Hand-over after the visit to the pipe fabricator. They weld flanges and short pipes at benches, run the machines themselves and pay for every repair. They need a small bench-top welding positioner: a motor-driven 300 mm turntable that tilts by hand, with a 200 mm hand-worked chuck. With similar buyers, plan on 600 a year. It is a middle-priced product.

- Work: up to 80 kg with the table level and 40 kg with it upright, its centre of gravity up to 25 mm off the axis and 100 mm off the face. The chuck must take pipes of 20 to 130 mm.
- Their fixtures bolt on with M8 screws on 100 mm and 240 mm circles.
- Turning: 0.3 to 5 rpm, endless, both ways. The welder's hands are busy, so he must start and stop it without them. The work must stay put when the power fails.
- Tilt: level to upright, reset many times a day by one welder in a few seconds.
- With the table upright, a 400 mm flange must turn clear of the bench. With it level, the face may be at most 420 mm above the bench.
- Bench space is 700 by 450 mm, with every handle swung through its travel, work and cords apart. Bolting down is allowed.
- Mass: 30 kg at most with the chuck, as two people move it between benches.
- 250 A of welding current returns through the machine. They have lost bearings to stray current before, and it must not find its way into the earth wire either.
- Supply: 100 V single phase, 50 or 60 Hz, earthed.
- Surroundings: spatter and grinding dust. Wearing pieces must be changeable in their own workshop with hand tools.

We have our own machining and fabrication shop, and the usual outside firms for castings, forgings, mouldings, presswork, springs, heat treatment, finishing, electronics and catalogue parts.

---

**What the load asks**

Upright is the hard case. 40 kg weighs 392 N, and 25 mm off the axis it asks 392 × 0.025 = 9.8 N·m of the drive, or about 14 N·m with friction and starting. The tilt has to hold far more, because the load also hangs out from the tilt axis. Level, 80 kg is mostly a straight push of 785 N down the spindle.

**Where the tilt axis goes**

A cradle could put the tilt axis near the work's centre of gravity and almost cancel the tilting moment. Its arms must pass outside a 400 mm flange, which leaves 25 mm a side in 450 mm of bench, and they stand in the torch's way. I put the axis under the table instead, between two side plates 214 mm apart outside.

The stack above the axis then sets the moment: 48 mm to the top of the bearing cap's flange, 50 mm of welding contact and 22 mm of table make 120 mm to the face. The upright load hangs at 220 mm and gives 392 × 0.22 = 86 N·m, or about 92 N·m with the machine's own overhang. The axis stands 255 mm above the bench. A 400 mm flange then clears the bench by 55 mm, and the level face is at 375 mm.

**Holding the tilt**

A handwheel with a worm and gear segment would lift the full load easily, but 60:1 takes 15 turns for 90°, too slow for a tilt reset all day. I choose a plain lever and a friction clamp. A steel sector on the head runs between two brake linings at 100 mm radius. 100 N on the clamp blade, 90 mm out, gives 9 / (0.2 × 0.012) = 3,750 N in the M12 thread. At a friction of 0.35, two faces hold 3,750 × 0.35 × 2 × 0.1, or about 260 N·m; one face alone would hold 130. The ends of the sector's slot are the stops at 0 and 90°.

The lever is a 12 mm rod that passes through hub and trunnion as their cross pin. The full load asks 92 / 0.186 = 495 N at the ball. Where the rod leaves the hub that bends it with 495 × 164 / 170 = 480 MPa, so it is 42CrMo4, quenched and tempered to a yield of 900 MPa.

**Turning slowly and staying put**

A planetary gearmotor can run back under the load when the power fails, so it needs a brake. A single-start worm with a lead angle of 3.4° locks itself at the friction expected here, about 0.08. On its own, at 60:1, it would ask the motor for 14 / (60 × 0.43) = 0.54 N·m. Two spur stages, 18:72 and 22:55, bring the train to 600:1, and a 30 W, 3,000 rpm DC motor with 0.095 N·m is enough: 0.095 × 600 × 0.39 = 22 N·m at 5 rpm. The board limits the current to 1.5 times rated, so the peak is 33 N·m.

The worm wheel is a stock bronze one with a throat, so its teeth bear along lines. The worm and spur gears are C45, induction hardened.

The spindle runs in two 6205 bearings 66 mm apart. Upright, the load hangs 174.5 mm beyond the upper one, which carries 392 × (174.5 + 66) / 66 = 1.4 kN, against a static rating of nearly 8 kN. The 22 mm neck under the table sees 59 N·m, or 57 MPa; doubled at the keyseat, that is 114 MPa, against some 250 that C45 bears turning.

**Keeping 250 A out of the bearings**

A clamp on the work would wind up its cable. A sliding contact does not: a sintered bronze block presses on a machined ring under the table, and a loop of thin copper takes the current to a bar with an M8 terminal. The table must then be insulated from the spindle. A phenolic liner, key and washer cup do that. The key carries the drive: at the peak, 33 / 0.011 = 3 kN on 3.2 × 20 mm of flank in the spindle's seat is 47 MPa. Tightening the chuck asks more: 200 N on each lever makes 78 N·m, or 111 MPa. Key and worm wheel are to be worked out for that, or the table must get a lock for tightening.

**Gripping pipe**

Two flat levers turn the scroll directly, without a key to lose. They reach 195 mm from the axis. The spiral moves the jaws 8 mm a turn, slowly enough for friction to keep the grip. Lens-shaped teeth let the jaws be reversed. Three pegs in the table's slots centre the chuck.

**How 600 a year get made**

Base, gear housing, spindle cap, table and chuck body are sand castings, machined where they mate; die-casting tools would not be repaid. The table and chuck body are iron, the others aluminium A356. The side plates are 2 mm steel with a pressed rim and recesses that seat the pivots and tie rods. The casing's cover, front panel and partition are 1 mm sheet, laser-cut and bent. Shafts, flanges and bushes are turned. Motor, worm wheel, bearings, seals, filter, switches and foot switch are bought.

**Wires**

The mains pass a latching stop button, which cuts both poles, then a 2 A fuse and a filter to the speed board behind the control panel. A foot switch enables the motor, and releasing it stops the table; a toggle reverses it. The motor lead and the head's earth wire pass the partition level with the tilt axis and hang in loops to a tie on the motor, so the tilt bends them gently.

**Building and repairing it**

The spindle's bearings go on outside the housing, each pressed by its inner ring. The spindle ends above a closed floor, so pressing it home inside would send the force through the lower bearing's balls. The finished spindle drops into the drum, and the worm is screwed through the wheel's throat afterwards. The motor enters with its pinion on.

To change the contact block, take off the chuck, the centre screw and the table, then two screws. The clamp nut can take up 3.8 mm of lining wear. The motor is the awkward repair: the operator's side plate and the sector come off first.

**Check against the brief**

- 80 kg level, 40 kg upright: drive and clamp meet it by calculation, with 22 N·m against 14 and 260 N·m against 92, or 115 with the load in the chuck, 38 mm further out; side plates and housing are to be tested under load. Upright, the load's centre lies 136 mm beyond the base, so four M10 bolts to the bench are needed.
- Table and fixtures: met, 300 mm with M8 on 100 and 240 mm. Screws on the 100 mm circle may enter 22 mm at most, or they strike the welding contact; those on the 240 mm circle 27 mm, or they strike its bar.
- Pipes of 20 to 130 mm: met for travel. At 130 mm only 35 mm of each 75 mm jaw is still in its guideway, and limiting work in the chuck to 25 kg would fall short of the brief. Pipes this large must sit in the reversed jaws, which end at 65 + 33 = 98 mm, inside the body's 100 mm radius; that grip is to be tested at the brief's full loads.
- Speed: 5 rpm met; steady running at 0.3 rpm under load to be tested. Endless and both ways: met.
- Hands-free start and stop: met. The pedal and the toggle's middle position stop the motor but leave the mains on, so a latching stop button cuts them. It sits in the operator's side plate, to the left of the control panel, which is full.
- Staying put without power: to be tested under vibration, as the worm's margin is about one degree. If the work creeps, the motor must get a spring-applied brake, which without the worm's friction has to hold 9.8 / 600 = 0.016 N·m. The side plates must then stand further apart, as the clamp stud's head passes 7 mm behind the motor.
- Tilt by one welder in seconds: missed at full load. 495 N is too much for one hand; 200 N at the ball handles about 14 kg on the bare table, or 9 kg in the chuck, whose own 6 kg has to be tilted too. Heavier work needs a hoist or a helper, as the slot's ends are not made to catch a loaded head that is let fall. A self-locking hand worm of 30:1 must replace the lever: 7.5 turns at up to 92 / (30 × 0.33 × 0.1) = 93 N on a 100 mm crank, or 116 N with 40 kg in the chuck, as friction in a worm turned slowly by hand is nearer 0.12. The turns are to be timed; the worm's weight, and its room on the bench, are to be worked out.
- 400 mm flange: met, 55 mm clear. Face height: met, 375 mm.
- Bench space: met with the tilt lever, 630 by 390 mm with the chuck levers swung and the table tilted; open with the hand worm's crank.
- Mass: to be weighed, as the pieces' volumes come close to 30 kg before the hand worm is added. What it adds must be saved on other pieces.
- 250 A: the layout insulates a clean machine, but a pipe of under 36 mm pushed down through the chuck stands on the bare centre washer and feeds the spindle's bearings, so an insulating disc must cover it; grinding dust across the insulation, and heating, are to be tested. The table's slots cross the contact's track, so slot bolts must stand outside it and enter 27 mm at most, and small flanges go in the chuck. After 4 mm of wear the springs' 64 N falls to 25 N, close to what the loop may resist, so I would change the block at 2 mm until tests say more.
- 100 V supply: met, as the board makes 135 V DC of it at 50 or 60 Hz, and the motor needs 90 V.
- Dust and spatter: lip seals and gaskets close the gear rooms; to be tested.
- Repairs with hand tools: met for the contact block, and for the pivot bushes, which need a press and are therefore sold fitted in their bolted flanges. Missed so far for the worm wheel and the spindle's bearings, which need a press too: the spindle is sold with them and its cap fitted, but drawing out the worm first with hand tools is to be tried. Both spares cost more than the loose pieces. The clamp's linings are glued on, so stud and spacer must be sold with them; whether the motor's brushes can be reached in place is to be tried.
- Middle price: not costed; the pieces, hand worm included, are to be priced at 600 a year.

**Before 40 kg hangs on this head**

The model that follows doesn't yet have the hand worm, nor the disc over the centre washer. Both, and the sums and tests named above, hold up its release.

design.py (build123d, millimetres) builds the pieces and their assembly, and ends with product, the parts list, where each made piece names the folder of its shop programs. Its other words: bodies: what moves as one, the first standing still; joins: how the copies of a body hold; joints: a tree, each at 0 in the pose drawn; stops: copies that meet at the end of a range; couples: gears, screws, belts and cables; cables: drawn only; order: each copy with the way it comes from, and how far; show: about six seconds of the product at work; stands: false if it is held, hung or bolted down; mounted: what a wall, door or bench holds; carries: the load of its use; yearly: how many are made in a year; spec: the ratings, loads, sizes and flows of such a product; drives: what moves each axis; tools: tool points with their payload. Part 1 of 4:

FILE: design.py
"""Benchtop welding positioner: a motor-driven 300 mm table that tilts by hand, with a 200 mm lever chuck."""
import functools
from math import acos, atan2, cos, degrees, dist, hypot, pi, radians, sin, sqrt, tan

from build123d import *


# ---- standard sizes
PITCH = {3: 0.5, 4: 0.7, 5: 0.8, 6: 1, 8: 1.25, 10: 1.5, 12: 1.75}
TAP_DRILL = {3: 2.5, 4: 3.3, 5: 4.2, 6: 5, 8: 6.8, 10: 8.5, 12: 10.2}
CLEARANCE = {3: 3.4, 4: 4.5, 5: 5.5, 6: 6.6, 8: 9}
COUNTERBORE = {4: 8, 5: 10, 8: 14}
FLATS = {3: 5.5, 4: 7, 5: 8, 6: 10, 8: 13}
WASHER = {4: (4.3, 12, 1), 6: (6.4, 12, 1.6), 8: (8.4, 16, 1.6), 14: (15, 24, 2.5)}
BEARING = {6205: (25, 52, 15, 33.6), 6201: (12, 32, 10, 18.4), 688: (8, 16, 5, 10.6)}  # bore, outside, width, inner ring
KEY = {3: (3, 1.8, 1.4), 4: (4, 2.5, 1.8), 8: (7, 4, 3.3)}  # DIN 6885 by width: height, depth in shaft, in hub
LOCK_WASHER = (4.3, 8, 0.5)  # DIN 6797 M4
WELD_NUT, WELD_NUT_HOLE = (7, 3.5), 5  # DIN 928 M4 behind the side plates and the partition's ears: across the square, and height
CLINCH_NUT, CLINCH_SHANK = (7.9, 2), (5.4, 0.9)  # self-clinching nut M4 in the spring plates
GLAND = {12: (5, 15, 16.8, 22), 16: (7, 19, 21.2, 25)}  # by thread: cable, flats, cap, height
DRAFT, SHEET_T, SHEET_R = 1.5, 1, 1.5
GASKET_T, GASKET_GAP = 0.6, 0.5  # as cut, and as squeezed
LEAD_IN, SEAT_PLAY = 0.6, 0.01  # every seat of the head is chamfered, and those of bearings are bored H7
SLOPE = tan(radians(DRAFT))

# ---- blind threads: size and depth
TIE_TAP, SHAFT_TAP, WORM_TAP, SECTOR_TAP, MOTOR_TAP, PAD_TAP, EARTH_TAP = (8, 17), (8, 16), (4, 8), (6, 13.5), (5, 8.5), (5, 8), (4, 9)
CAP_TAP, COVER_TAP, SEAL_COVER_TAP, RETAINER_TAP, ARM_TAP, JAW_TAP = (5, 11), (4, 8.6), (4, 10.5), (5, 10), (5, 6.2), (6, 8)

# ---- axes
AXIS_Z, TABLE_H, TILT = 255, 120, 90

# ---- base
BASE_FRONT, BASE_L, BASE_W, BASE_H, BASE_EDGE_R = -84, 480, 230, 18, 5
LUG_R, LUG_OUT, LUG_BLEND, LUG_HOLE, LUG_HOLE_IN, LUG_HOLE_Y = 25, 31, 16, 11, 19, 89
BASE_X = BASE_FRONT + BASE_L / 2
DECK_T, BASE_RIB, POCKET_R, END_POCKET = 5, 7, 28, (24, 160)
FOOT_SCREW_X, FOOT_SCREW_Y, FOOT_SCREW_SEAT = (-15, 99, 213, 327), 97, 8
LUG_HOLES = [(BASE_X + i * (BASE_L / 2 - LUG_HOLE_IN), j * LUG_HOLE_Y) for i in (-1, 1) for j in (-1, 1)]
FOOT_SCREWS = [(x, j * FOOT_SCREW_Y) for j in (1, -1) for x in FOOT_SCREW_X]

# ---- side plates, about the pivot
HALF, PLATE_T, PLATE_RIM, PLATE_BEND, PLATE_CORNER = 107, 2, 15, 6, 10
NOSE_R, TOP_X, REAR_X, SHOULDER_Z, FOOT_X = 80, 210, 357, -56, -42
FOOT_Z = BASE_H - AXIS_Z
RECESS_DEPTH, RECESS_R, RECESS_TAIL_R, RECESS_SIDE = 3, 44, 22, 60
TIES, TIE_D, DIMPLE_DEPTH, DIMPLE_R, DIMPLE_SIDE = [(-42, -82), (268, -45)], 17, 4.5, 10.5, 55
SEAT_Y, TIE_Y = HALF - RECESS_DEPTH, HALF - DIMPLE_DEPTH - PLATE_T
FRONT_LEAN = degrees(atan2(FOOT_Z, FOOT_X) - acos(NOSE_R / hypot(FOOT_X, FOOT_Z))) + 180
REAR_FALL = degrees(atan2(NOSE_R - SHOULDER_Z, REAR_X - TOP_X))
SLOPE_L = hypot(REAR_X - TOP_X, NOSE_R - SHOULDER_Z)

# ---- covers
COVER_X, COVER_GAP, LIP_L, LIP_HALF, COVER_SCREW_Y = 136, 1, 6, 91, 97
TOP_SCREW_X, SLOPE_SCREWS, REAR_SCREWS = 150, (47, 145), (25, 156)
FRONT_L, FRONT_SCREWS = 183, (20, 170)
PARTITION_X, PARTITION_HALF, PARTITION_FOOT, PARTITION_H, PARTITION_NOTCH = 170, 103, 20, 315, 8
PARTITION_SCREW_Y, LEAD_AT, LEAD_HOLE, GROMMET_AT, GROMMET_HOLE = 60, (-5, AXIS_Z - BASE_H), 12.3, (14, AXIS_Z - BASE_H), 8
PARTITION_EAR_W, PARTITION_EAR_HALF = 16, HALF - PLATE_BEND  # its ears lie under the flat of the side plates' rims
FILTER_AT, FILTER_PITCH = (250, 20), 60
PARTITION_SCREWS = [(PARTITION_X + PARTITION_FOOT * 0.6, j * PARTITION_SCREW_Y) for j in (-1, 1)]
FILTER_SCREWS = [(FILTER_AT[0], FILTER_AT[1] + j * FILTER_PITCH / 2) for j in (-1, 1)]

# ---- pivots and lever
FLANGE_D, FLANGE_T, FLANGE_PCD, FLANGE_BOSS, FLANGE_SPIGOT = 84, 4, 70, (50, 12), (38, 8)
TRUNNION_D, BUSH_D, BUSH_COLLAR, COLLAR_D, TRUNNION_GRIP, END_PLAY = 25, 30, (36, 2), 30, 22, 0.1
JOURNAL_D, FAR_FLOAT = TRUNNION_D - 0.1, 1  # the near bush locates the head, and the far one lets it float
COLLAR_Y = SEAT_Y - FLANGE_SPIGOT[1] - BUSH_COLLAR[1] - END_PLAY
HUB_D, HUB_BORE, HUB_END, SHAFT_END = 44, TRUNNION_D, 148, 149
HUB_Y = SEAT_Y + FLANGE_BOSS[1] + 3 * END_PLAY
SECTOR_Y, TRUNNION_FLANGE, TRUNNION_PIN, PIN_DEPTH, PIN_SLIP = 87, (54, 6), (6, 14), 8.5, 6.05
SCALE_STEP, SCALE_TOOL, SCALE_DEPTH, SCALE_L = 10, 1.5, 0.3, (4, 6)
INDEX_R = (FLANGE_BOSS[0] / 2 + 6, FLANGE_D / 2 - 3)
LEVER_D, LEVER_Y, LEVER_IN, LEVER_KNEE, LEVER_CRANK, LEVER_ANGLE, LEVER_R = 12, 135, -16, 75, 30, 35, 24
LEVER_HOLE, LEVER_FLAT = LEVER_D + 0.1, (10, 1)  # the flat's length and depth
BALL_THREAD, BALL_D, BALL_X = 18, 35, 186

# ---- tilt clamp
CLAMP_R, SECTOR_HUB_R, SECTOR_EDGE, SECTOR_T, SECTOR_RIM, SECTOR_BEND = 100, 35, 26, 2.5, 11, 7.5
SECTOR_PCD, STUD_D, STUD_FLATS, STUD_HEAD, STUD_PLAY, STUD_END = 42, 14, 12, (34, 6), 0.3, 140
SPACER_BORE, LINING_T = 14.5, 2
STUD_NECK, NUT_RECESS = (SEAT_Y - 7, SEAT_Y + 3), (14.5, 7)
STUD_THREAD = STUD_NECK[1] + 2.7
NUT_FLATS, NUT_COLLAR, NUT_L, NUT_TOP = 19, (24, 5), 30, 3
BLADE_W, BLADE_T, BLADE_FLAT, BLADE_L, BLADE_BEND, BLADE_R, BLADE_HANG = 30, 6, 30, 59, 16, 7.5, -11
BLADE_HOLE, HANDLE_SWING = NUT_FLATS + 0.3, 259

# ---- gear housing: x toward the worm, z along the spindle
DRUM_R, DRUM_TOP, DRUM_BOTTOM, DRUM_EDGE_R = 65, 41, -36, 8
ROOM_R, MOUTH_R, MOUTH_DEPTH, ROOM_FLOOR, LOWER_BEARING_Z, UPPER_BEARING_Z = 49, 50, 10, -29, -28, 38
NEAR_BOSS_R, NEAR_BOSS_Y, FAR_BOSS_R = 27, SECTOR_Y - TRUNNION_FLANGE[1], 22
WORM_X, TUBE_R, TUBE_Y = 57.5, 26, -60
PAD_X, PAD_Y, PAD_TOP, PAD_HOLES, PAD_HOLE_Z = 70, (-20, 30), 38, (-10, 20), 29
CASE_X, CASE_Z, CASE_BACK, CASE_FACE, CASE_FLANGE, EAR_Z, EAR_Y = (-1, 92), (-101, 36), 27, 82, 68, -117, 45
MOTOR_Z, MOTOR_FACE, MOTOR_STEP_Z, MOTOR_SQUARE, MOTOR_PITCH, MOTOR_FLANGE_T, MOTOR_PILOT = -81, 32, -43, 66, 54, 9, 22
MOTOR_D, MOTOR_L, BRUSH_Z = 52, 104, -78
LEAD_D, EARTH_D, STRAP, STRAP_Y, STRAP_LEGS, STRAP_EARTH = 5, 2.6, (3.6, 1), -30, (-35, -100), -44
CASE_FLOOR, CASE_COVER_T, CASE_SINK, DOWEL_SLIP = 46, 8, 4, 4.05
CASE_SCREWS = [(84, 28), (26, 28), (9, -93), (82, -93)]
INNER_RING_ROOM, SPINDLE_RING_ROOM, WORM_WAY, WORM_ROOM_R = 12, 42, 20, 18
WHEEL_WAY, WHEEL_WAY_DEPTH = 99, 51  # the cored wall is milled where the worm wheel passes and runs
CASE_DOWELS, DOWEL_DEPTH = [(71, 32), (17, -96)], 7
GREASE_HOLES, GREASE_WALL = [(18, -37, DRUM_BOTTOM), (46, 64, CASE_Z[0])], 7  # M6, plugged, under the worm wheel and the spur gears
CAP_T, CAP_BOSS_D, CAP_BOSS_TOP, CAP_PCD, SEAL_COVER_T, SEAL_COVER_PCD = 6.5, 76, 55, 114, 7, 64
CAP_Z = DRUM_TOP + GASKET_GAP
CAP_TOP = CAP_Z + CAP_T
WORM_COVER_T, WORM_COVER_PCD, WORM_COVER_RECESS = 5, 42, (25, 3)
SHIM_T, BEARING_FLOAT = 0.5, 0.4  # shim under the worm cover; room behind the free bearing of spindle and countershaft
STOCK, CAST_FILLET = 2.5, 3

# ---- gearing, 600 : 1
# the worm has the sizes that the stock wheel is cut for: axial module 1.5, 25 mm pitch diameter, one right-handed start
WORM_MODULE, WHEEL_TEETH, WORM_D, WORM_L, WORM_NECK = 1.5, 60, 25, 40, 17
WORM_LEAD = pi * WORM_MODULE
WORM_BEARING_Y, WORM_END_D, WORM_SEAL = (-55, 29), 10, (12, 22, 5)
WHEEL_D, WHEEL_W, WHEEL_BORE, WHEEL_HUB, WHEEL_KEY = 94.5, 14, 28, (42, 17), (8, 20)
MODULE, BACKLASH, PINION_TEETH, FIRST_TEETH, COUNTER_TEETH, SECOND_TEETH = 1, 0.1, 18, 72, 22, 55
FIRST_Y, FIRST_W, FIRST_BORE, SECOND_Y, SECOND_W = 67, 8, 12, 49, 10
FIRST_KEY, SECOND_KEY, PINION_HUB, MOTOR_SHAFT = (4, 10), (3, 8), (15, 50), 8
FIRST_SPAN, SECOND_SPAN = MODULE * (PINION_TEETH + FIRST_TEETH) / 2, MODULE * (COUNTER_TEETH + SECOND_TEETH) / 2
COUNTER_Z = (SECOND_SPAN**2 - FIRST_SPAN**2 + MOTOR_Z**2) / (2 * MOTOR_Z)
COUNTER_X = WORM_X - sqrt(SECOND_SPAN**2 - COUNTER_Z**2)
COUNTER_BEARING_Y = (CASE_FLOOR - BEARING[688][2], CASE_FACE + GASKET_GAP)
CASE_ROOM = [(WORM_X, 0, 30.5), (COUNTER_X, COUNTER_Z, 39), (29, -72, 22), (63, -72, 22)]

# ---- spindle and table; the table's z runs from its face
SPINDLE_D, SPINDLE_SHOULDER, SPINDLE_TOP, SLEEVE_D, SPINDLE_SEAL, TABLE_KEY = 25, 33, 111, 32, (32, 45, 6), (8, 28)
SPINDLE_END_D, TABLE_BORE, SLEEVE_COLLAR, LINER_FLANGE, CUP_T, TABLE_KEY_H = 22, 25, (42, 4), (46, 2), 2, 8.5
TABLE_D, TABLE_RIM, TABLE_RIM_W, TABLE_WEB, RING_R, RING_DEPTH, TABLE_HUB_D, TABLE_HUB_DEPTH, TABLE_EDGE = 300, 15, 6, 5, 66, 22, 44, 48, 0.8
SLOT_W, SLOT_R, RIB_W, RIB_DEPTH, TABLE_BOSS_D = 10.5, (53, 138), 22, (21, 11), 22
TABLE_PCD, TABLE_RINGS, GROOVE_DEPTH, CENTRE_D, CENTRE_DEPTH, CENTRE_WASHER = (100, 240), (150, 200, 250), 0.4, 36, 10, (33, 6)
SLOT_ANGLES = range(30, 360, 60)

# ---- welding return, 250 A
CONTACT_X, CONTACT_W, INSULATOR_X, INSULATOR_L, INSULATOR_H, INSULATOR_NOTCH = 53, 18, (27, 63), 54, 20, (38.5, 14.5)
BAR_T, BAR_START, BAR_KNEE, BAR_RISE, BAR_KNEE_R, BAR_CLIMB, BAR_ARCH_R, BAR_LEG, TERMINAL_UP = 4, -20, 70, 50, 8, 13, 22, 24, 10
LOOP_T, LOOP_L, LOOP_H, LOOP_SEAM, SPRING_Y, INSULATOR_SCREW, INSULATOR_SINK = 0.3, 72, 16, 6, 12, (39.5, 21), 7
SPRING_PLATE_L, SPRING_PLATE_T, SPRING_D, SPRING_WIRE, SPRING_COILS, SPRING_FREE, BLOCK_CORNER = 44, 2, 11, 1.2, 4, 18, (6, 10)
GUIDE_D, GUIDE_L, GUIDE_HOLE, GUIDE_DEPTH, INSULATOR_BORE, BLOCK_BORE, BLOCK_EDGE = 4, 35, 4.5, 8, (13, 10), 6.5, 1
LOOP_SPACER = (4.3, 8, INSULATOR_H - INSULATOR_BORE[1])
BAR_Z = CAP_TOP + INSULATOR_H
LOOP_Z = BAR_Z + BAR_T
BLOCK_Z = LOOP_Z + LOOP_H
BLOCK_H = TABLE_H - RING_DEPTH - BLOCK_Z
SPRING_L = LOOP_H - 2 * (LOOP_T + SPRING_PLATE_T)

# ---- chuck; z runs from the table's face
CHUCK_D, CHUCK_BORE, CHUCK_UNDER, CHUCK_FACE, RAIL_TOP, RAIL_W, RAIL_RINGS = 200, 80, 14, 31, 38, 44, (130, 180)
JAW_W, JAW_L, JAW_STEP, JAW_TOP, JAW_BLOCK, JAW_TIP, JAW_HOLES = 17, 75, 47, 67, 33, 2.5, (46, 66)
JAW_GROOVE, JAW_NECK, JAW_PLAY, GRIP_R, GRIP_RANGE = (26.5, 32), 10, 0.1, 28, (10, 65)
RETAINER_D, RETAINER_BORE, RETAINER_T, RETAINER_PCD, RETAINER_SINK, CHUCK_SCREW_SEAT = 130, 65, 10, 98, 6, 22.5
PEG_PCD, PEG_HEAD, PEG_SHANK = 118, (SLOT_W - 0.05, 4), (6, 6)
DOT, DOT_PITCH, DOT_R = (2, 0.4), 3.2, 97  # numbers of jaws and guideways
SCROLL_D, SCROLL_BORE, SCROLL_FLOOR, SCROLL_TOP, SCROLL_PITCH, SCROLL_RIDGE = 187, 116, 19.5, 22.7, 8, 3.8
SPIRAL_R, SPIRAL_ARCS, TOOTH_T, TOOTH_R = 61.5, 23, 3.9, 40
ARM_W, ARM_T, ARM_R, ARM_SCREWS, ARM_ANGLE = 25, 8, (66, 195), (73, 87), -82
ARM_BORE, ARM_DRILL, ARM_PIN, ARM_PIN_Y, ARM_PIN_DEPTH, ARM_PIN_SLIP = 5, 7.3, (5, 10), 7.5, 5, 5.05
JAW_ANGLES = (0, 120, 240)

# ---- control panel, about its middle
PANEL_AT, PANEL_SIZE, PANEL_T, PANEL_PITCH, WINDOW = (268, -142), (120, 136), 1.5, (105, 121), (98, 108)
LEFT_X, RIGHT_X = -23, 27
LAMP_AT, FUSE_AT, TOGGLE_AT, GLAND_AT = (LEFT_X, 42), (LEFT_X, 19), (LEFT_X, -6), (LEFT_X, -37)
KNOB_AT, SOCKET_AT, EARTH_AT, BOARD_POSTS = (RIGHT_X, 24), (RIGHT_X, -36), (-38, -49), [(7, 43), (43, 43), (43, -7)]
DIAL_R, DIAL_SWEEP, DIAL_STEPS, SOCKET_PCD = (15, 21), 300, 20, 30
BOARD_X, BOARD_Y, BOARD_T, POST_L = (-4, 80), (-24, 66), 1.6, 25
BOARD_PLUGS = {"mains": (8.5, 17), "motor": (62, 17), "pedal": (7, -58), "pot": (36, -59)}
PEDAL_L, PEDAL_W, PEDAL_PIVOT = 125, 72, (112, 0, 16)
STOP_AT, STOP_HOLE, STOP_BACK = (188, -142), 16.3, 30  # the stop button sits in the near plate, beside the panel


# ---------------------------------------------------------------- sketches and cutters
def polar(r, angle, centre=(0, 0)):
    return centre[0] + r * cos(radians(angle)), centre[1] + r * sin(radians(angle))


def circle_of(pcd, count, first=0, centre=(0, 0)):
    return [polar(pcd / 2, first + k * 360 / count, centre) for k in range(count)]


def facing(point, way):
    """The place of something that sits at a point with its z along a direction."""
    return Location(Plane(origin=point, z_dir=way))


def rounded(corners):
    """A polygon through (x, y) or (x, y, corner radius), counter-clockwise."""
    with BuildSketch() as sketch:
        Polygon(*[c[:2] for c in corners], align=None)
        for corner in corners:
            if len(corner) > 2:
                fillet(sketch.vertices().sort_by_distance((*corner[:2], 0))[0], corner[2])
    return sketch.sketch


def disc(r, centre=(0, 0)):
    with BuildSketch() as sketch:
        with Locations(centre):
            Circle(r)
    return sketch.sketch


def hexagon(flats, first=0):
    return rounded(circle_of(2 * flats / sqrt(3), 6, first))


def belt(circles, grow=0):
    """The outline of a belt round circles (x, y, radius), counter-clockwise."""
    pairs = list(zip(circles, circles[1:] + circles[:1]))
    normals = [degrees(atan2(b[1] - a[1], b[0] - a[0]) - acos((a[2] - b[2]) / dist(a[:2], b[:2]))) for a, b in pairs]
    with BuildSketch() as sketch:
        with BuildLine():
            for (a, b), come, leave in zip(pairs, normals[-1:] + normals, normals):
                CenterArc(a[:2], a[2] + grow, come, (leave - come) % 360)
                ends = polar(a[2] + grow, leave, a), polar(b[2] + grow, leave, b)
                if dist(*ends) > 0.001:
                    Line(*ends)
        make_face()
    return sketch.sketch


def walk(start, heading, moves):
    """Places and headings along a bent strip; a move is a length or (angle, centre-line radius)."""
    stations = [(start, heading)]
    for move in moves:
        if isinstance(move, tuple):
            side = 90 if move[0] > 0 else -90
            start = polar(move[1], heading + move[0] - side, polar(move[1], heading + side, start))
            heading += move[0]
        else:
            start = polar(move, heading, start)
        stations.append((start, heading))
    return stations


def strip(start, heading, moves, t):
    """The edge-on section of a bent strip of thickness t."""
    stations = walk(start, heading, moves)
    with BuildSketch() as sketch:
        with BuildLine():
            for side in (90, -90):
                for (a, come), (b, leave) in zip(stations, stations[1:]):
                    ends = polar(t / 2, come + side, a), polar(t / 2, leave + side, b)
                    Line(*ends) if come == leave else TangentArc(*ends, tangent=polar(1, come))
            for point, way in (stations[0], stations[-1]):
                Line(polar(t / 2, way + 90, point), polar(t / 2, way - 90, point))
        make_face()
    return sketch.sketch


def turned(start, outside, inside=None, edge=0.5):
    """Half section of a turned piece from z = start; steps are (diameter, z where it ends), and outer corners are chamfered."""
    def stairs(steps):
        return [(d / 2, z) for (d, end), begin in zip(steps, [start] + [s[1] for s in steps]) for z in (begin, end)]
    corners, points = stairs(outside) + stairs(inside or [(0, outside[-1][1])])[::-1], []
    for a, b, c in zip(corners[-1:] + corners, corners, corners[1:] + corners[:1]):
        outer = (b[0] - a[0]) * (c[1] - b[1]) > (b[1] - a[1]) * (c[0] - b[0])
        cut = min(edge, dist(a, b) / 3, dist(b, c) / 3)
        if outer and b[0] and cut > 0.1:
            points += [tuple(u + (v - u) * cut / dist(b, to) for u, v in zip(b, to)) for to in (a, c)]
        else:
            points.append(b)
    return Plane.XZ * rounded(points)


def drill_depth(d, depth):
    return depth + 2.5 * PITCH[d]


@functools.cache
def tapped(d, depth):
    """Cutter for a blind tapped hole, going down from z = 0."""
    core, bottom = TAP_DRILL[d] / 2, -drill_depth(d, depth)
    with BuildPart() as cutter:
        revolve(Plane.XZ * rounded([(0, 0), (0, bottom - core * tan(radians(20))), (core, bottom), (core, -depth), (d / 2, -depth), (d / 2, 0)]), Axis.Z)
    return cutter.part


@functools.cache
def sunk(d, length, head_d=0, head_depth=0, cone=False):
    """Cutter for a hole going down from z = 0, with a counterbore or a 90 degree countersink."""
    neck = head_depth + cone * (head_d - d) / 2
    mouth = [(d / 2, -neck), *[(head_d / 2, -head_depth)] * bool(head_depth), (head_d / 2, 0)] if head_d else [(d / 2, 0)]
    with BuildPart() as cutter:
        revolve(Plane.XZ * rounded([(0, 0), (0, -length), (d / 2, -length), *mouth]), Axis.Z)
    return cutter.part


def lead_in(d):
    """Cutter for the chamfer at the mouth of a seat."""
    return sunk(d, LEAD_IN + 0.1, d + 2 * LEAD_IN, cone=True)


def keyseat(shaft_d, key, z):
    """Cutter for a key's seat on the +x side of a shaft, with its middle at z."""
    with BuildPart() as cutter:
        with BuildSketch(Plane.YZ.offset(shaft_d / 2 - KEY[key[0]][1])):
            with Locations((0, z)):
                SlotOverall(key[1], key[0], rotation=90)
        extrude(amount=KEY[key[0]][0])
    return cutter.part


def keyway(bore, width):
    """The section of a keyway on the +x side of a bore."""
    reach = bore / 2 + KEY[width][2]
    return rounded([(0, -width / 2), (reach, -width / 2), (reach, width / 2), (0, width / 2)])


def involute(module, teeth):
    """The outline of a 20 degree involute gear, with a tooth on +x."""
    pitch, pressure = module * teeth / 2, radians(20)
    base, tip, root = pitch * cos(pressure), pitch + module, pitch - 1.25 * module
    def half(r):
        roll = acos(min(base / r, 1))
        return degrees(pi / 2 / teeth - BACKLASH / 2 / pitch + tan(pressure) - pressure - tan(roll) + roll)
    low = max(base, root)
    edges, step = [], 360 / teeth
    for middle in (k * step for k in range(teeth)):
        rise, fall = ([polar(r, middle + side * half(r)) for r in (low, pitch, tip)] for side in (-1, 1))
        gap = [polar(root, middle + a) for a in (half(low), step / 2, step - half(low))]
        edges += [Edge.make_three_point_arc(*arc) for arc in (rise, (rise[2], polar(tip, middle), fall[2]), fall[::-1], gap)]
        if low > root:
            edges += [Edge.make_line(fall[0], gap[0]), Edge.make_line(gap[2], polar(low, middle + step - half(low)))]
    return Face(Wire(edges))


# ---------------------------------------------------------------- frame
def base_outline():
    """A round lug at each corner, blended into the end faces."""
    lug = (BASE_L / 2 - LUG_R, BASE_W / 2 - LUG_R)
    angle = degrees(acos((LUG_R - LUG_OUT + LUG_BLEND) / (LUG_R + LUG_BLEND)))
    hollow = polar(LUG_R + LUG_BLEND, -angle, lug)
    with BuildLine() as plan:
        Line((0, lug[1] + LUG_R), (lug[0], lug[1] + LUG_R))
        CenterArc(lug, LUG_R, 90, -90 - angle)
        neck = CenterArc(hollow, LUG_BLEND, 180 - angle, angle)
        Line(neck @ 1, ((neck @ 1).X, 0))
        mirror(about=Plane.XZ)
        mirror(about=Plane.YZ)
    return Face(plan.wire()).clean()


@functools.cache
def base_casting(stock=0):
    with BuildPart() as base:
        extrude(Pos(0, 0, -stock) * base_outline(), amount=BASE_H + stock, dir=(0, 0, 1))
        draft(base.faces().filter_by(Plane.XY, reverse=True), Plane.XY.offset(BASE_H - DECK_T), -DRAFT)
        fillet(base.faces().sort_by(Axis.Z)[-1].edges(), BASE_EDGE_R)
        with BuildSketch(Plane.XY.offset(-stock)):  # pockets between the ribs
            bay, grow = FOOT_SCREW_X[1] - FOOT_SCREW_X[0], 2 * stock * SLOPE
            with GridLocations(bay, 0, 3, 1):
                RectangleRounded(bay - BASE_RIB + 2 * grow, BASE_W - 2 * BASE_RIB + 2 * grow, POCKET_R + grow)
            with GridLocations(3 * bay + BASE_RIB + END_POCKET[0], 0, 2, 1):
                RectangleRounded(END_POCKET[0] + 2 * grow, END_POCKET[1] + 2 * grow, 10 + grow)
        extrude(amount=BASE_H - DECK_T + stock, taper=2 * DRAFT, mode=Mode.SUBTRACT)
        fillet(base.edges().filter_by_position(Axis.Z, BASE_H - DECK_T - 0.1, BASE_H - DECK_T + 0.1), 4)
    return base.part


def make_base():
    with BuildPart() as base:
        with Locations((BASE_X, 0)):
            add(base_casting())
        with Locations(*[(x, y, BASE_H) for x, y in LUG_HOLES]):  # M10 bench bolts
            add(sunk(LUG_HOLE, BASE_H), mode=Mode.SUBTRACT)
        with Locations(*[facing((x, y, 0), (0, 0, -1)) for x, y in FOOT_SCREWS]):
            add(sunk(CLEARANCE[5], BASE_H, COUNTERBORE[5], FOOT_SCREW_SEAT), mode=Mode.SUBTRACT)
        with Locations(*[(x, y, BASE_H) for x, y in PARTITION_SCREWS + FILTER_SCREWS]):
            add(sunk(4, BASE_H), mode=Mode.SUBTRACT)
    return base.part


def plate_outline(grow=0):
    nose = (-NOSE_R * tan(radians(45 + FRONT_LEAN / 2)), NOSE_R, NOSE_R)
    corners = [(FOOT_X, FOOT_Z), (REAR_X, FOOT_Z), (REAR_X, SHOULDER_Z), (TOP_X, NOSE_R)]
    with BuildSketch() as sketch:
        add(rounded([(*c, PLATE_CORNER) for c in corners] + [nose]))
        if grow:
            offset(amount=grow)
    return sketch.sketch


def dent(circles, depth, side, inset):
    """The room that a pressed recess takes from a face at z = -inset."""
    grow = depth * tan(radians(side)) + inset * tan(radians(45 - side / 2))
    with BuildPart(Plane.XY.offset(-inset)) as room:
        mouth = belt(circles, grow) if len(circles) > 1 else disc(circles[0][2] + grow, circles[0][:2])
        extrude(-(Pos(0, 0, -inset) * mouth).face(), amount=depth, taper=side)
    return room.part


@functools.cache
def plate_form(inset, depth):
    """The solid under the side plate's outer face (inset 0) or under its inner face."""
    with BuildPart() as form:
        extrude(Pos(0, 0, -depth) * plate_outline(-inset), amount=depth - inset)
        fillet(form.faces().sort_by(Axis.Z)[-1].edges(), PLATE_BEND - inset)
        add(dent([(0, 0, RECESS_R), (CLAMP_R, 0, RECESS_TAIL_R)], RECESS_DEPTH, RECESS_SIDE, inset), mode=Mode.SUBTRACT)
        for tie in TIES:
            add(dent([(*tie, DIMPLE_R)], DIMPLE_DEPTH, DIMPLE_SIDE, inset), mode=Mode.SUBTRACT)
        flats = form.faces().filter_by(Plane.XY).sort_by(Axis.Z)
        floors = [e for face in flats[1:-1] for e in face.edges()]
        fillet(floors, 2 * PLATE_T + inset)
        fillet([e for wire in form.faces().sort_by(Axis.Z)[-1].inner_wires() for e in wire.edges()], 3 * PLATE_T - inset)
    return form.part


def rim_screws():
    """Where the cover and the front panel are screwed to a side plate's rim: place and outward angle."""
    cover = [((TOP_SCREW_X, NOSE_R), 90)]
    cover += [(polar(s, -REAR_FALL, (TOP_X, NOSE_R)), 90 - REAR_FALL) for s in SLOPE_SCREWS]
    cover += [((REAR_X, SHOULDER_Z - s), 0) for s in REAR_SCREWS]
    return cover + [(polar(s, 90 + FRONT_LEAN, (FOOT_X, FOOT_Z)), 180 + FRONT_LEAN) for s in FRONT_SCREWS]


def panel_screws(centre=(0, 0)):
    return [(centre[0] + i * PANEL_PITCH[0] / 2, centre[1] + j * PANEL_PITCH[1] / 2) for i in (-1, 1) for j in (-1, 1)]


def plate_holes():
    with BuildSketch() as holes:
        Circle(FLANGE_SPIGOT[0] / 2 + 0.1)
        with Locations(*circle_of(FLANGE_PCD, 6)):
            Circle(CLEARANCE[6] / 2)
        with Locations(*TIES):
            Circle(CLEARANCE[8] / 2)
    return holes.sketch


def near_holes():
    with BuildSketch() as holes:
        with Locations((CLAMP_R, 0)):  # the flats keep the clamp stud from turning
            Circle((STUD_D + STUD_PLAY) / 2)
            Rectangle(STUD_FLATS + STUD_PLAY, 2 * STUD_D, mode=Mode.INTERSECT)
        with Locations(PANEL_AT):
            RectangleRounded(*WINDOW, 5)
        with Locations(STOP_AT):
            Circle(STOP_HOLE / 2)
        with Locations(*panel_screws(PANEL_AT)):
            Circle(WELD_NUT_HOLE / 2)
    return holes.sketch


@functools.cache
def side_plate():
    with BuildPart() as plate:
        add(plate_form(0, PLATE_RIM))
        add(plate_form(PLATE_T, PLATE_RIM + 1), mode=Mode.SUBTRACT)
        extrude(plate_holes(), amount=-PLATE_RIM, mode=Mode.SUBTRACT)
        with Locations(*[facing((*at, COVER_SCREW_Y - HALF), (*polar(1, way), 0)) for at, way in rim_screws()]):
            add(sunk(WELD_NUT_HOLE, 2 * PLATE_T), mode=Mode.SUBTRACT)
        with Locations(*[facing((x, FOOT_Z, FOOT_SCREW_Y - HALF), (0, -1, 0)) for x in FOOT_SCREW_X]):
            add(sunk(CLEARANCE[5], 2 * PLATE_T), mode=Mode.SUBTRACT)
    return plate.part


def make_near_plate():
    with BuildPart() as plate:
        add(side_plate())
        extrude(near_holes(), amount=-PLATE_RIM, mode=Mode.SUBTRACT)
    return plate.part


def make_far_plate():
    with BuildPart() as plate:
        add(mirror(side_plate(), Plane.XY, mode=Mode.PRIVATE))
    return plate.part


def make_tie_rod():
    with BuildPart() as rod:
        revolve(turned(-TIE_Y, [(TIE_D, TIE_Y)]), Axis.Z)
        with Locations(*[facing((0, 0, way * TIE_Y), (0, 0, way)) for way in (1, -1)]):
            add(tapped(*TIE_TAP), mode=Mode.SUBTRACT)
    return rod.part


BEND_R = SHEET_R + SHEET_T / 2
COVER_SETBACK = [SHEET_R * tan(radians(a / 2)) for a in (REAR_FALL, 90 - REAR_FALL)]
COVER_MOVES = [TOP_X - COVER_X - COVER_SETBACK[0], (-REAR_FALL, BEND_R), SLOPE_L - sum(COVER_SETBACK),
               (REAR_FALL - 90, BEND_R), SHOULDER_Z - FOOT_Z - COVER_GAP - COVER_SETBACK[1]]


def make_cover():
    start = (COVER_X, NOSE_R + SHEET_T / 2)
    with BuildPart() as cover:
        extrude(Plane.XZ * strip(start, 0, COVER_MOVES, SHEET_T), amount=HALF, both=True)
        extrude(Plane.XZ * strip(start, 180, [(90, BEND_R), LIP_L], SHEET_T), amount=LIP_HALF, both=True)
        with Locations(*[facing((x, j * COVER_SCREW_Y, z), (cos(radians(way)), 0, sin(radians(way)))) for (x, z), way in rim_screws()[:5] for j in (-1, 1)]):
            Cylinder(CLEARANCE[4] / 2, 4 * SHEET_T, mode=Mode.SUBTRACT)
    return cover.part


def make_front_panel():
    with BuildPart() as panel:
        with BuildSketch():
            with Locations((COVER_GAP, 0)):
                Rectangle(FRONT_L - COVER_GAP, 2 * HALF, align=(Align.MIN, Align.CENTER))
            with Locations(*[(s, j * COVER_SCREW_Y) for s in FRONT_SCREWS for j in (-1, 1)]):
                Circle(CLEARANCE[4] / 2, mode=Mode.SUBTRACT)
        extrude(amount=SHEET_T)
        extrude(Plane.XZ * strip((FRONT_L, SHEET_T / 2), 0, [(-90, BEND_R), LIP_L], SHEET_T), amount=LIP_HALF, both=True)
    return panel.part


def partition_outline():
    """The upright wall, x up from the base and y across; the notches pass the side plates' rims."""
    low, high = SHEET_T + SHEET_R, PARTITION_H - SHEET_T - SHEET_R
    side = [(low, -LIP_HALF), (low + PARTITION_NOTCH, -LIP_HALF), (low + PARTITION_NOTCH, -PARTITION_HALF),
            (high - PARTITION_NOTCH, -PARTITION_HALF), (high - PARTITION_NOTCH, -LIP_HALF), (high, -LIP_HALF)]
    return side + [(x, -y) for x, y in side[::-1]]


def partition_holes():
    """For the gland of the motor's lead, and the grommet of the head's earth wire."""
    return [disc(LEAD_HOLE / 2, LEAD_AT[::-1]), disc(GROMMET_HOLE / 2, GROMMET_AT[::-1])]


def partition_top():
    """The flat of the top flange, x forward from its bend, with an ear for each of the cover's top screws."""
    reach = PARTITION_X - SHEET_R - TOP_SCREW_X
    with BuildSketch() as top:
        Rectangle(reach, 2 * LIP_HALF, align=(Align.MIN, Align.CENTER))
        with Locations((reach, 0)):
            RectangleRounded(PARTITION_EAR_W, 2 * PARTITION_EAR_HALF, 2)
            with GridLocations(0, 2 * COVER_SCREW_Y, 1, 2):
                Circle(WELD_NUT_HOLE / 2, mode=Mode.SUBTRACT)
    return top.sketch


def make_partition():
    """Its foot is screwed to the base, and the cover's top screws draw its ears against the side plates' rims."""
    low, leg = SHEET_T + SHEET_R, PARTITION_FOOT - SHEET_T - SHEET_R
    with BuildPart() as wall:
        with BuildSketch():
            add(rounded(partition_outline()))
            add(partition_holes(), mode=Mode.SUBTRACT)
        extrude(amount=-SHEET_T)
        for x, heading, moves in ((low, 180, [(90, BEND_R), leg]), (PARTITION_H - low, 0, [(90, BEND_R)])):
            extrude(Plane.XZ * strip((x, -SHEET_T / 2), heading, moves, SHEET_T), amount=LIP_HALF, both=True)
        extrude(Plane((PARTITION_H, 0, SHEET_R), (0, 0, 1), (-1, 0, 0)) * partition_top(), amount=SHEET_T)
        with Locations(*[facing((0, y, PARTITION_X - x), (-1, 0, 0)) for x, y in PARTITION_SCREWS]):
            add(sunk(CLEARANCE[4], 2 * SHEET_T), mode=Mode.SUBTRACT)
    return wall.part


# ---------------------------------------------------------------- tilt: pivots, lever and clamp
def make_pivot_flange():
    with BuildPart() as flange:
        revolve(turned(-FLANGE_SPIGOT[1], [(FLANGE_SPIGOT[0], 0), (FLANGE_D, FLANGE_T), FLANGE_BOSS], [(BUSH_D, FLANGE_BOSS[1])], 0.8), Axis.Z)
        with Locations(*[(*p, FLANGE_T) for p in circle_of(FLANGE_PCD, 6)]):
            add(sunk(CLEARANCE[6], FLANGE_T), mode=Mode.SUBTRACT)
        with BuildSketch(Plane.XY.offset(FLANGE_T)):  # index mark of the tilt scale
            with Locations((0, sum(INDEX_R) / 2)):
                SlotCenterToCenter(INDEX_R[1] - INDEX_R[0], SCALE_TOOL, rotation=90)
        extrude(amount=-SCALE_DEPTH, mode=Mode.SUBTRACT)
    return flange.part


def make_pivot_bush():
    with BuildPart() as bush:
        outside = [(BUSH_COLLAR[0], -FLANGE_SPIGOT[1]), (BUSH_D + 0.04, FLANGE_BOSS[1])]
        revolve(turned(-FLANGE_SPIGOT[1] - BUSH_COLLAR[1], outside, [(TRUNNION_D, FLANGE_BOSS[1])]), Axis.Z)
    return bush.part


SECTOR_SCREWS, PIN_AT = circle_of(SECTOR_PCD, 6), polar(SECTOR_PCD / 2, 90)
LEVER_STEPS = [(TRUNNION_D - 0.03, NEAR_BOSS_Y), (TRUNNION_FLANGE[0], SECTOR_Y), (COLLAR_D, COLLAR_Y), (JOURNAL_D, SHAFT_END)]
FAR_STEPS = [(TRUNNION_D + 0.04, CASE_FACE), (COLLAR_D, COLLAR_Y - FAR_FLOAT), (JOURNAL_D, SEAT_Y + FLANGE_BOSS[1])]


def make_lever_trunnion():
    """Its spigot slides into the housing, a dowel clocks its flange, and the sector's six screws clamp it."""
    with BuildPart() as shaft:
        revolve(turned(NEAR_BOSS_Y - TRUNNION_GRIP, LEVER_STEPS), Axis.Z)
        with Locations(*[(*p, SECTOR_Y) for p in SECTOR_SCREWS]):
            add(sunk(CLEARANCE[6], TRUNNION_FLANGE[1]), mode=Mode.SUBTRACT)
        with Locations((*PIN_AT, SECTOR_Y)):
            add(sunk(PIN_SLIP, TRUNNION_FLANGE[1]), mode=Mode.SUBTRACT)
        with Locations((0, 0, LEVER_Y)):
            Cylinder(LEVER_HOLE / 2, COLLAR_D, rotation=(0, 90, 0), mode=Mode.SUBTRACT)
        with Locations((0, 0, SHAFT_END)):
            add(sunk(8, SHAFT_END - LEVER_Y), mode=Mode.SUBTRACT)
    return shaft.part


def make_far_trunnion():
    with BuildPart() as shaft:
        revolve(turned(CASE_FACE - TRUNNION_GRIP, FAR_STEPS), Axis.Z)
    return shaft.part


def scale_ticks():
    """The tilt scale on the hub: place of the cutter, and length of the tick."""
    return [(polar((HUB_D + SCALE_TOOL) / 2 - SCALE_DEPTH, 90 - a), SCALE_L[a % 30 == 0]) for a in range(0, TILT + 1, SCALE_STEP)]


def make_lever_hub():
    with BuildPart() as hub:
        revolve(turned(HUB_Y, [(HUB_D, HUB_END)], [(HUB_BORE, HUB_END)], 1), Axis.Z)
        with Locations(facing((-HUB_D / 2, 0, LEVER_Y), (-1, 0, 0))):
            add(sunk(LEVER_HOLE, HUB_D / 2 - LEVER_IN + 0.2), mode=Mode.SUBTRACT)
        for at, length in scale_ticks():
            with Locations((*at, HUB_Y + length / 2)):
                Cylinder(SCALE_TOOL / 2, length, mode=Mode.SUBTRACT)
    return hub.part


LEVER_SETBACK = LEVER_R * tan(radians(LEVER_ANGLE / 2))
LEVER_END = BALL_X - BALL_D / 2 + 1 + BALL_THREAD
LEVER_MOVES = [LEVER_KNEE - LEVER_IN - LEVER_SETBACK, (LEVER_ANGLE, LEVER_R), LEVER_CRANK / sin(radians(LEVER_ANGLE)) - 2 * LEVER_SETBACK,
               (-LEVER_ANGLE, LEVER_R), LEVER_END - LEVER_KNEE - LEVER_CRANK / tan(radians(LEVER_ANGLE)) - LEVER_SETBACK]


def make_tilt_lever():
    """It goes through hub and trunnion as their cross pin, and the hub's bolt bears on its flat, which keeps the crank outward.
    The upright table with its load asks 495 N at the ball: 480 MPa in the plain rod where it leaves the hub, against a yield of 900."""
    stations = walk((LEVER_IN, 0), 0, LEVER_MOVES)
    with BuildPart() as lever:
        with BuildLine() as path:
            for (a, come), (b, leave) in zip(stations, stations[1:]):
                Line(a, b) if come == leave else TangentArc(a, b, tangent=polar(1, come))
        with BuildSketch(Plane.YZ.offset(LEVER_IN)):
            Circle(LEVER_D / 2)
        sweep(path=path.wire())
        chamfer([face.edge() for face in lever.faces().filter_by(GeomType.PLANE)], LEAD_IN)
        with Locations((0, LEVER_D / 2)):
            Box(LEVER_FLAT[0], 2 * LEVER_FLAT[1], LEVER_D, mode=Mode.SUBTRACT)
    return lever.part


def sector_outline(grow=0):
    return belt([(0, 0, SECTOR_HUB_R), (CLAMP_R, 0, SECTOR_EDGE), (0, 0, CLAMP_R + SECTOR_EDGE), (0, CLAMP_R, SECTOR_EDGE)], grow)


def sector_form(inset, height):
    with BuildPart() as form:
        extrude(Pos(0, 0, inset) * sector_outline(-inset), amount=height - inset)
        fillet(form.faces().sort_by(Axis.Z)[0].edges(), SECTOR_BEND - inset)
    return form.part


def sector_holes():
    """The slot's ends meet the stud at both ends of the tilt."""
    short = degrees(STUD_PLAY / 2 / CLAMP_R)
    with BuildSketch() as holes:
        SlotArc(Edge.make_circle(CLAMP_R, start_angle=short, end_angle=TILT - short), STUD_D + STUD_PLAY)
        Circle(COLLAR_D / 2 + 0.1)
        with Locations(*SECTOR_SCREWS):
            Circle(CLEARANCE[6] / 2)
    return holes.sketch


def make_clamp_sector():
    with BuildPart() as sector:
        add(sector_form(0, SECTOR_RIM))
        add(sector_form(SECTOR_T, SECTOR_RIM + 1), mode=Mode.SUBTRACT)
        extrude(sector_holes(), amount=SECTOR_T, mode=Mode.SUBTRACT)
    return sector.part


# The stud's shank passes plate and washer into the nut's recess, so the nut can take up 3.8 mm as the linings wear.
LININGS = (SECTOR_Y - LINING_T, SECTOR_Y + SECTOR_T)


def make_clamp_stud():
    with BuildPart() as stud:
        revolve(turned(LININGS[0] - STUD_HEAD[1], [(STUD_HEAD[0], LININGS[0]), (STUD_D, STUD_NECK[1]), (12, STUD_END)], edge=0.8), Axis.Z)
        with Locations(*[(i * (STUD_FLATS + STUD_D) / 2, 0, sum(STUD_NECK) / 2) for i in (-1, 1)]):
            Box(STUD_D, STUD_D, STUD_NECK[1] - STUD_NECK[0], mode=Mode.SUBTRACT)
    return stud.part


def make_clamp_spacer():
    with BuildPart() as spacer:
        revolve(turned(LININGS[1] + LINING_T, [(STUD_HEAD[0], SEAT_Y - PLATE_T)], [(SPACER_BORE, SEAT_Y - PLATE_T)]), Axis.Z)
    return spacer.part


def nut_section():
    collar, recess = NUT_COLLAR[0] / 2, NUT_RECESS[0] / 2
    return Plane.XZ * rounded([(recess, 0), (collar, 0), (collar, NUT_L - NUT_TOP), (collar - NUT_TOP, NUT_L), (6, NUT_L), (6, NUT_RECESS[1]), (recess, NUT_RECESS[1])])


def make_clamp_nut():
    """It is run down bare, as the blade can't swing past the pivot; the blade then goes on in the one of six places that hangs down."""
    with BuildPart() as nut:
        revolve(nut_section(), Axis.Z)
        with BuildSketch(Plane.XY.offset(NUT_COLLAR[1])):
            Circle(NUT_COLLAR[0])
            add(hexagon(NUT_FLATS, 30), mode=Mode.SUBTRACT)
        extrude(amount=NUT_L, mode=Mode.SUBTRACT)
    return nut.part


def make_clamp_blade():
    moves = [BLADE_FLAT, (BLADE_BEND, BLADE_R + BLADE_T / 2), BLADE_L]
    knee, heading = walk((0, BLADE_T / 2), 0, moves)[2]
    with BuildPart() as blade:
        with BuildSketch():
            Circle(BLADE_W / 2)
            Rectangle(BLADE_FLAT, BLADE_W, align=(Align.MIN, Align.CENTER))
            add(hexagon(BLADE_HOLE, 30), mode=Mode.SUBTRACT)
        extrude(amount=BLADE_T)
        extrude(Plane.XZ * strip((BLADE_FLAT, BLADE_T / 2), 0, [moves[1], BLADE_L], BLADE_T), amount=BLADE_W / 2, both=True)
        tip = polar(BLADE_L, heading, knee)
        with Locations(Location((tip[0], 0, tip[1]), (0, -heading, 0))):
            Cylinder(BLADE_W / 2, BLADE_T)
        with Locations(facing((-BLADE_W / 2, 0, BLADE_T / 2), (-1, 0, 0))):  # set screw
            add(sunk(3, BLADE_W / 2), mode=Mode.SUBTRACT)
    return blade.part


# ---------------------------------------------------------------- head
def across(outline, y0, y1):
    """An outline in x and z, drawn out from y0 to y1; its ends have draft from the parting at z = 0."""
    far = 130
    ends = [(y0, 0), (y0 + far * SLOPE, -far), (y1 - far * SLOPE, -far), (y1, 0), (y1 - far * SLOPE, far), (y0 + far * SLOPE, far)]
    with BuildPart() as body:
        extrude(Plane.XZ.offset(-y1) * outline, amount=y1 - y0, dir=(0, -1, 0))
        extrude(Plane.YZ * rounded(ends), amount=far, both=True, mode=Mode.INTERSECT)
    return body.part


def case_outline(top_r, bottom_r, bottom=CASE_Z[0]):
    (left, right), top = CASE_X, CASE_Z[1]
    return rounded([(left, 0), (left - bottom * SLOPE, bottom, bottom_r), (right + bottom * SLOPE, bottom, bottom_r), (right, 0),
                    (right - top * SLOPE, top, top_r), (left + top / 2, top, 7)])


@functools.cache
def housing_body():
    """The outside of the casting, with its machining stock."""
    top, face = DRUM_TOP + STOCK, CASE_FACE + 2 * STOCK
    drum = [(0, DRUM_BOTTOM), (DRUM_R + DRUM_BOTTOM * SLOPE, DRUM_BOTTOM, DRUM_EDGE_R), (DRUM_R, 0), (DRUM_R - top * SLOPE, top), (0, top)]
    ear = [(CASE_BACK, MOTOR_STEP_Z), (CASE_BACK, EAR_Z), (EAR_Y, EAR_Z), (CASE_FLANGE + 3, MOTOR_Z + 8), (CASE_FLANGE + 3, MOTOR_STEP_Z)]
    with BuildPart() as wing:
        add(across(case_outline(7, 7, EAR_Z), CASE_BACK, face))
        extrude(Plane.YZ.offset(WORM_X - MOTOR_SQUARE / 2 - 3) * rounded(ear), amount=MOTOR_SQUARE * 2, mode=Mode.INTERSECT)
    with BuildPart() as body:
        revolve(Plane.XZ * rounded(drum), Axis.Z)
        add(across(disc(FAR_BOSS_R), 0, face))
        fillet(body.edges(Select.NEW), CAST_FILLET)
        add([across(belt([(WORM_X, 0, TUBE_R), (NEAR_BOSS_R / 2, 0, TUBE_R)]), TUBE_Y - STOCK, CASE_FLOOR), across(disc(NEAR_BOSS_R + 1), -NEAR_BOSS_Y - STOCK, 0)])
        fillet([e for e in body.edges(Select.NEW) if e.center().Y < -ROOM_R - 9 or e.center().Y < 0 < e.center().Z], CAST_FILLET)
        add([across(case_outline(34, 26), CASE_BACK, face), across(case_outline(7, 7), CASE_FLANGE, face), wing.part])
        extrude(rounded([(ROOM_R, PAD_Y[0]), (PAD_X, PAD_Y[0], 4), (PAD_X, PAD_Y[1], 4), (ROOM_R, PAD_Y[1])]), amount=PAD_TOP, taper=DRAFT)
    return body.part

@functools.cache
def housing_rooms():
    """The two cored rooms: for the worm and wheel, and for the spur gears."""
    seat, boss = LOWER_BEARING_Z + BEARING[6205][2], BEARING[6205][1] / 2 + 7
    section = [(0, seat + STOCK), (boss, seat + STOCK, 2), (boss, ROOM_FLOOR, 4), (ROOM_R - 2, ROOM_FLOOR, 4), (ROOM_R - 1, DRUM_TOP - MOUTH_DEPTH), (ROOM_R - 1, DRUM_TOP + 8), (0, DRUM_TOP + 8)]
    start, end = WORM_BEARING_Y[0] + 13, WORM_BEARING_Y[1] - 1  # the cone at the tunnel's end leads the inner bearing into its seat
    tunnel = [(0, start), (WORM_ROOM_R, start), (WORM_ROOM_R, end - 6), (WORM_ROOM_R - 4, end), (0, end)]
    with BuildPart() as drum:
        revolve(Plane.XZ * rounded(section), Axis.Z)
        revolve(Pos(WORM_X, 0) * rounded(tunnel), Axis((WORM_X, 0, 0), (0, 1, 0)))
    with BuildPart() as case:
        extrude(Plane.XZ.offset(-CASE_FLOOR) * belt(CASE_ROOM), amount=-(CASE_FACE + 3 * STOCK - CASE_FLOOR))
        fillet(case.faces().sort_by(Axis.Y)[0].edges(), 3)
        Cylinder(ROOM_R + 5, 2 * -DRUM_BOTTOM, mode=Mode.SUBTRACT)
    return drum.part, case.part


MOTOR_SCREWS = [(WORM_X + i * MOTOR_PITCH / 2, MOTOR_Z + j * MOTOR_PITCH / 2) for i in (-1, 1) for j in (-1, 1)]
WORM_COVER_SCREWS = circle_of(WORM_COVER_PCD, 3, 0, (WORM_X, 0))
HEAD_EARTH = (CASE_X[1] + MOTOR_Z * SLOPE, (MOTOR_FACE + CASE_FLOOR) / 2, MOTOR_Z), (cos(radians(DRAFT)), 0, -sin(radians(DRAFT)))
CAP_SCREWS, SEAL_COVER_SCREWS = circle_of(CAP_PCD, 4, 45), circle_of(SEAL_COVER_PCD, 4, 45)


def near_face(y, *places):
    return [facing((x, y, z), (0, -1, 0)) for x, z in places]


def far_face(y, *places):
    return [facing((x, y, z), (0, 1, 0)) for x, z in places]


SEAT = {name: size[1] + SEAT_PLAY for name, size in BEARING.items()}


def make_gear_housing():
    """Bearings, cap, covers, motor and lever trunnion slide into their seats; the far trunnion, the dowels and the seal are pressed."""
    worm_end = WORM_BEARING_Y[1] + BEARING[6201][2]
    with BuildPart() as housing:
        add(housing_body())
        add(list(housing_rooms()), mode=Mode.SUBTRACT)
        # faces: drum, gear case, trunnion boss, worm tube and motor seat
        for centre, size in (((0, 0, DRUM_TOP + 10), (200, 200, 20)), ((0, CASE_FACE + 10, 0), (300, 20, 300)), ((0, -NEAR_BOSS_Y - 10, 0), (100, 20, 100)),
                             ((WORM_X, MOTOR_FACE - 10, MOTOR_STEP_Z - 50), (200, 20, 100))):
            with Locations(centre):
                Box(*size, mode=Mode.SUBTRACT)
        extrude(Plane.XZ.offset(-TUBE_Y) * disc(TUBE_R + 1, (WORM_X, 0)), amount=2 * STOCK, mode=Mode.SUBTRACT)
        # spindle seats
        with Locations((0, 0, DRUM_TOP)):
            add([sunk(WHEEL_WAY, WHEEL_WAY_DEPTH, 2 * MOUTH_R, MOUTH_DEPTH), lead_in(2 * MOUTH_R)], mode=Mode.SUBTRACT)
        with Locations((0, 0, 0)):
            add(sunk(2 * (BEARING[6205][1] / 2 + 8), -LOWER_BEARING_Z - BEARING[6205][2]), mode=Mode.SUBTRACT)
            add(sunk(SPINDLE_RING_ROOM, 2 - LOWER_BEARING_Z, SEAT[6205], BEARING_FLOAT - LOWER_BEARING_Z), mode=Mode.SUBTRACT)
        with Locations((0, 0, LOWER_SEAT)):
            add(lead_in(SEAT[6205]), mode=Mode.SUBTRACT)
        with Locations(*[(*p, DRUM_TOP) for p in CAP_SCREWS]):
            add(tapped(*CAP_TAP), mode=Mode.SUBTRACT)
        # worm, countershaft and motor seats
        with Locations(*near_face(TUBE_Y, (WORM_X, 0))):
            add([sunk(WORM_WAY, CASE_FLOOR - TUBE_Y, SEAT[6201], worm_end - TUBE_Y), lead_in(SEAT[6201])], mode=Mode.SUBTRACT)
        with Locations(*far_face(CASE_FLOOR, (WORM_X, 0))):
            add([sunk(*WORM_SEAL[1:]), lead_in(WORM_SEAL[1])], mode=Mode.SUBTRACT)
        with Locations(*far_face(CASE_FLOOR, (COUNTER_X, COUNTER_Z))):
            add([sunk(INNER_RING_ROOM, BEARING[688][2] + 1, SEAT[688], BEARING[688][2]), lead_in(SEAT[688])], mode=Mode.SUBTRACT)
        with Locations(*far_face(CASE_FLOOR + 3, (WORM_X, MOTOR_Z))):
            add(sunk(MOTOR_PILOT, 20), mode=Mode.SUBTRACT)
        with Locations(*near_face(MOTOR_FACE, (WORM_X, MOTOR_Z))):
            add(lead_in(MOTOR_PILOT), mode=Mode.SUBTRACT)
        with Locations(*near_face(MOTOR_FACE, *MOTOR_SCREWS)):
            add(tapped(*MOTOR_TAP), mode=Mode.SUBTRACT)
        with Locations(*near_face(TUBE_Y, *WORM_COVER_SCREWS), *far_face(CASE_FACE, *CASE_SCREWS)):
            add(tapped(*COVER_TAP), mode=Mode.SUBTRACT)
        with Locations(*far_face(CASE_FACE, *CASE_DOWELS)):
            add(sunk(3.8, DOWEL_DEPTH + 0.6, 4, DOWEL_DEPTH), mode=Mode.SUBTRACT)
        # trunnion seats
        with Locations(*near_face(-NEAR_BOSS_Y, (0, 0)), *far_face(CASE_FACE, (0, 0))):
            add([sunk(TRUNNION_D - 0.4, TRUNNION_GRIP + 1.5, TRUNNION_D, TRUNNION_GRIP + 1), lead_in(TRUNNION_D)], mode=Mode.SUBTRACT)
        with Locations(*near_face(-NEAR_BOSS_Y, *SECTOR_SCREWS)):
            add(tapped(*SECTOR_TAP), mode=Mode.SUBTRACT)
        with Locations(*near_face(-NEAR_BOSS_Y, PIN_AT)):
            add(sunk(TRUNNION_PIN[0] - 0.2, PIN_DEPTH + 0.6, TRUNNION_PIN[0], PIN_DEPTH), mode=Mode.SUBTRACT)
        with Locations(*[facing(p, (0, 0, -1)) for p in GREASE_HOLES]):
            add(sunk(6, GREASE_WALL + 2), mode=Mode.SUBTRACT)
        with Locations(facing(*HEAD_EARTH)):  # earth screw
            add(tapped(*EARTH_TAP), mode=Mode.SUBTRACT)
        with Locations(*[facing((PAD_X, y, PAD_HOLE_Z), (1, 0, 0)) for y in PAD_HOLES]):  # spare mounting holes
            add(tapped(*PAD_TAP), mode=Mode.SUBTRACT)
    return housing.part


INSULATOR_SCREWS = [(INSULATOR_SCREW[0], j * INSULATOR_SCREW[1]) for j in (-1, 1)]
CAP_STEPS = (UPPER_BEARING_Z - 3, [(2 * MOUTH_R - 0.05, CAP_Z), (2 * DRUM_R, CAP_TOP), (CAP_BOSS_D, CAP_BOSS_TOP)], [(45, UPPER_BEARING_Z), (SEAT[6205], CAP_BOSS_TOP)])


def make_spindle_cap():
    with BuildPart() as cap:
        revolve(turned(*CAP_STEPS), Axis.Z)
        with Locations(*[(*p, CAP_TOP) for p in CAP_SCREWS]):
            add(sunk(CLEARANCE[5], CAP_T), mode=Mode.SUBTRACT)
        with Locations(*[(*p, CAP_BOSS_TOP) for p in SEAL_COVER_SCREWS]):
            add(tapped(*SEAL_COVER_TAP), mode=Mode.SUBTRACT)
        with Locations(*[(*p, CAP_TOP) for p in INSULATOR_SCREWS]):
            add(tapped(*COVER_TAP), mode=Mode.SUBTRACT)
    return cap.part


SEAL_TOP = CAP_BOSS_TOP + SEAL_COVER_T


def make_seal_cover():
    outside = [(BEARING[6205][1] - 0.05, CAP_BOSS_TOP), (CAP_BOSS_D, SEAL_TOP)]
    with BuildPart() as cover:
        revolve(turned(UPPER_BEARING_Z + BEARING[6205][2], outside, [(41, SEAL_TOP - SPINDLE_SEAL[2]), (SPINDLE_SEAL[1], SEAL_TOP)]), Axis.Z)
        with Locations(*[(*p, SEAL_TOP) for p in SEAL_COVER_SCREWS]):
            add(sunk(CLEARANCE[4], SEAL_COVER_T), mode=Mode.SUBTRACT)
    return cover.part


def make_cap_gasket():
    with BuildPart() as gasket:
        with BuildSketch():
            Circle(DRUM_R - 1)
            Circle(MOUTH_R + 0.25, mode=Mode.SUBTRACT)
            with Locations(*CAP_SCREWS):
                Circle(CLEARANCE[5] / 2, mode=Mode.SUBTRACT)
        extrude(amount=GASKET_T)
    return gasket.part


def make_worm_cover():
    spigot = TUBE_Y - WORM_BEARING_Y[0] - SHIM_T
    with BuildPart() as cover:
        revolve(turned(spigot, [(BEARING[6201][1] - 0.05, 0), (2 * TUBE_R, WORM_COVER_T)]), Axis.Z)
        with Locations(facing((0, 0, spigot), (0, 0, -1))):
            add(sunk(*WORM_COVER_RECESS), mode=Mode.SUBTRACT)
        with Locations(*[(*p, WORM_COVER_T) for p in circle_of(WORM_COVER_PCD, 3)]):
            add(sunk(CLEARANCE[4], WORM_COVER_T), mode=Mode.SUBTRACT)
    return cover.part


def make_worm_shim():
    """Its thickness is picked to leave the worm 0.05 of end play."""
    with BuildPart() as shim:
        with BuildSketch():
            Circle(TUBE_R)
            Circle(BEARING[6201][1] / 2 + 0.25, mode=Mode.SUBTRACT)
            with Locations(*circle_of(WORM_COVER_PCD, 3)):
                Circle(CLEARANCE[4] / 2, mode=Mode.SUBTRACT)
        extrude(amount=SHIM_T)
    return shim.part


COVER_SEAT = BEARING[688][2] + BEARING_FLOAT


def case_cover_outline():
    with BuildSketch() as outline:
        add(case_outline(7, 7))
        Circle(COLLAR_D / 2 + 1, mode=Mode.SUBTRACT)
        with Locations(*CASE_SCREWS):
            Circle(CLEARANCE[4] / 2, mode=Mode.SUBTRACT)
        with Locations(*CASE_DOWELS):
            Circle(DOWEL_SLIP / 2, mode=Mode.SUBTRACT)
    return outline.sketch
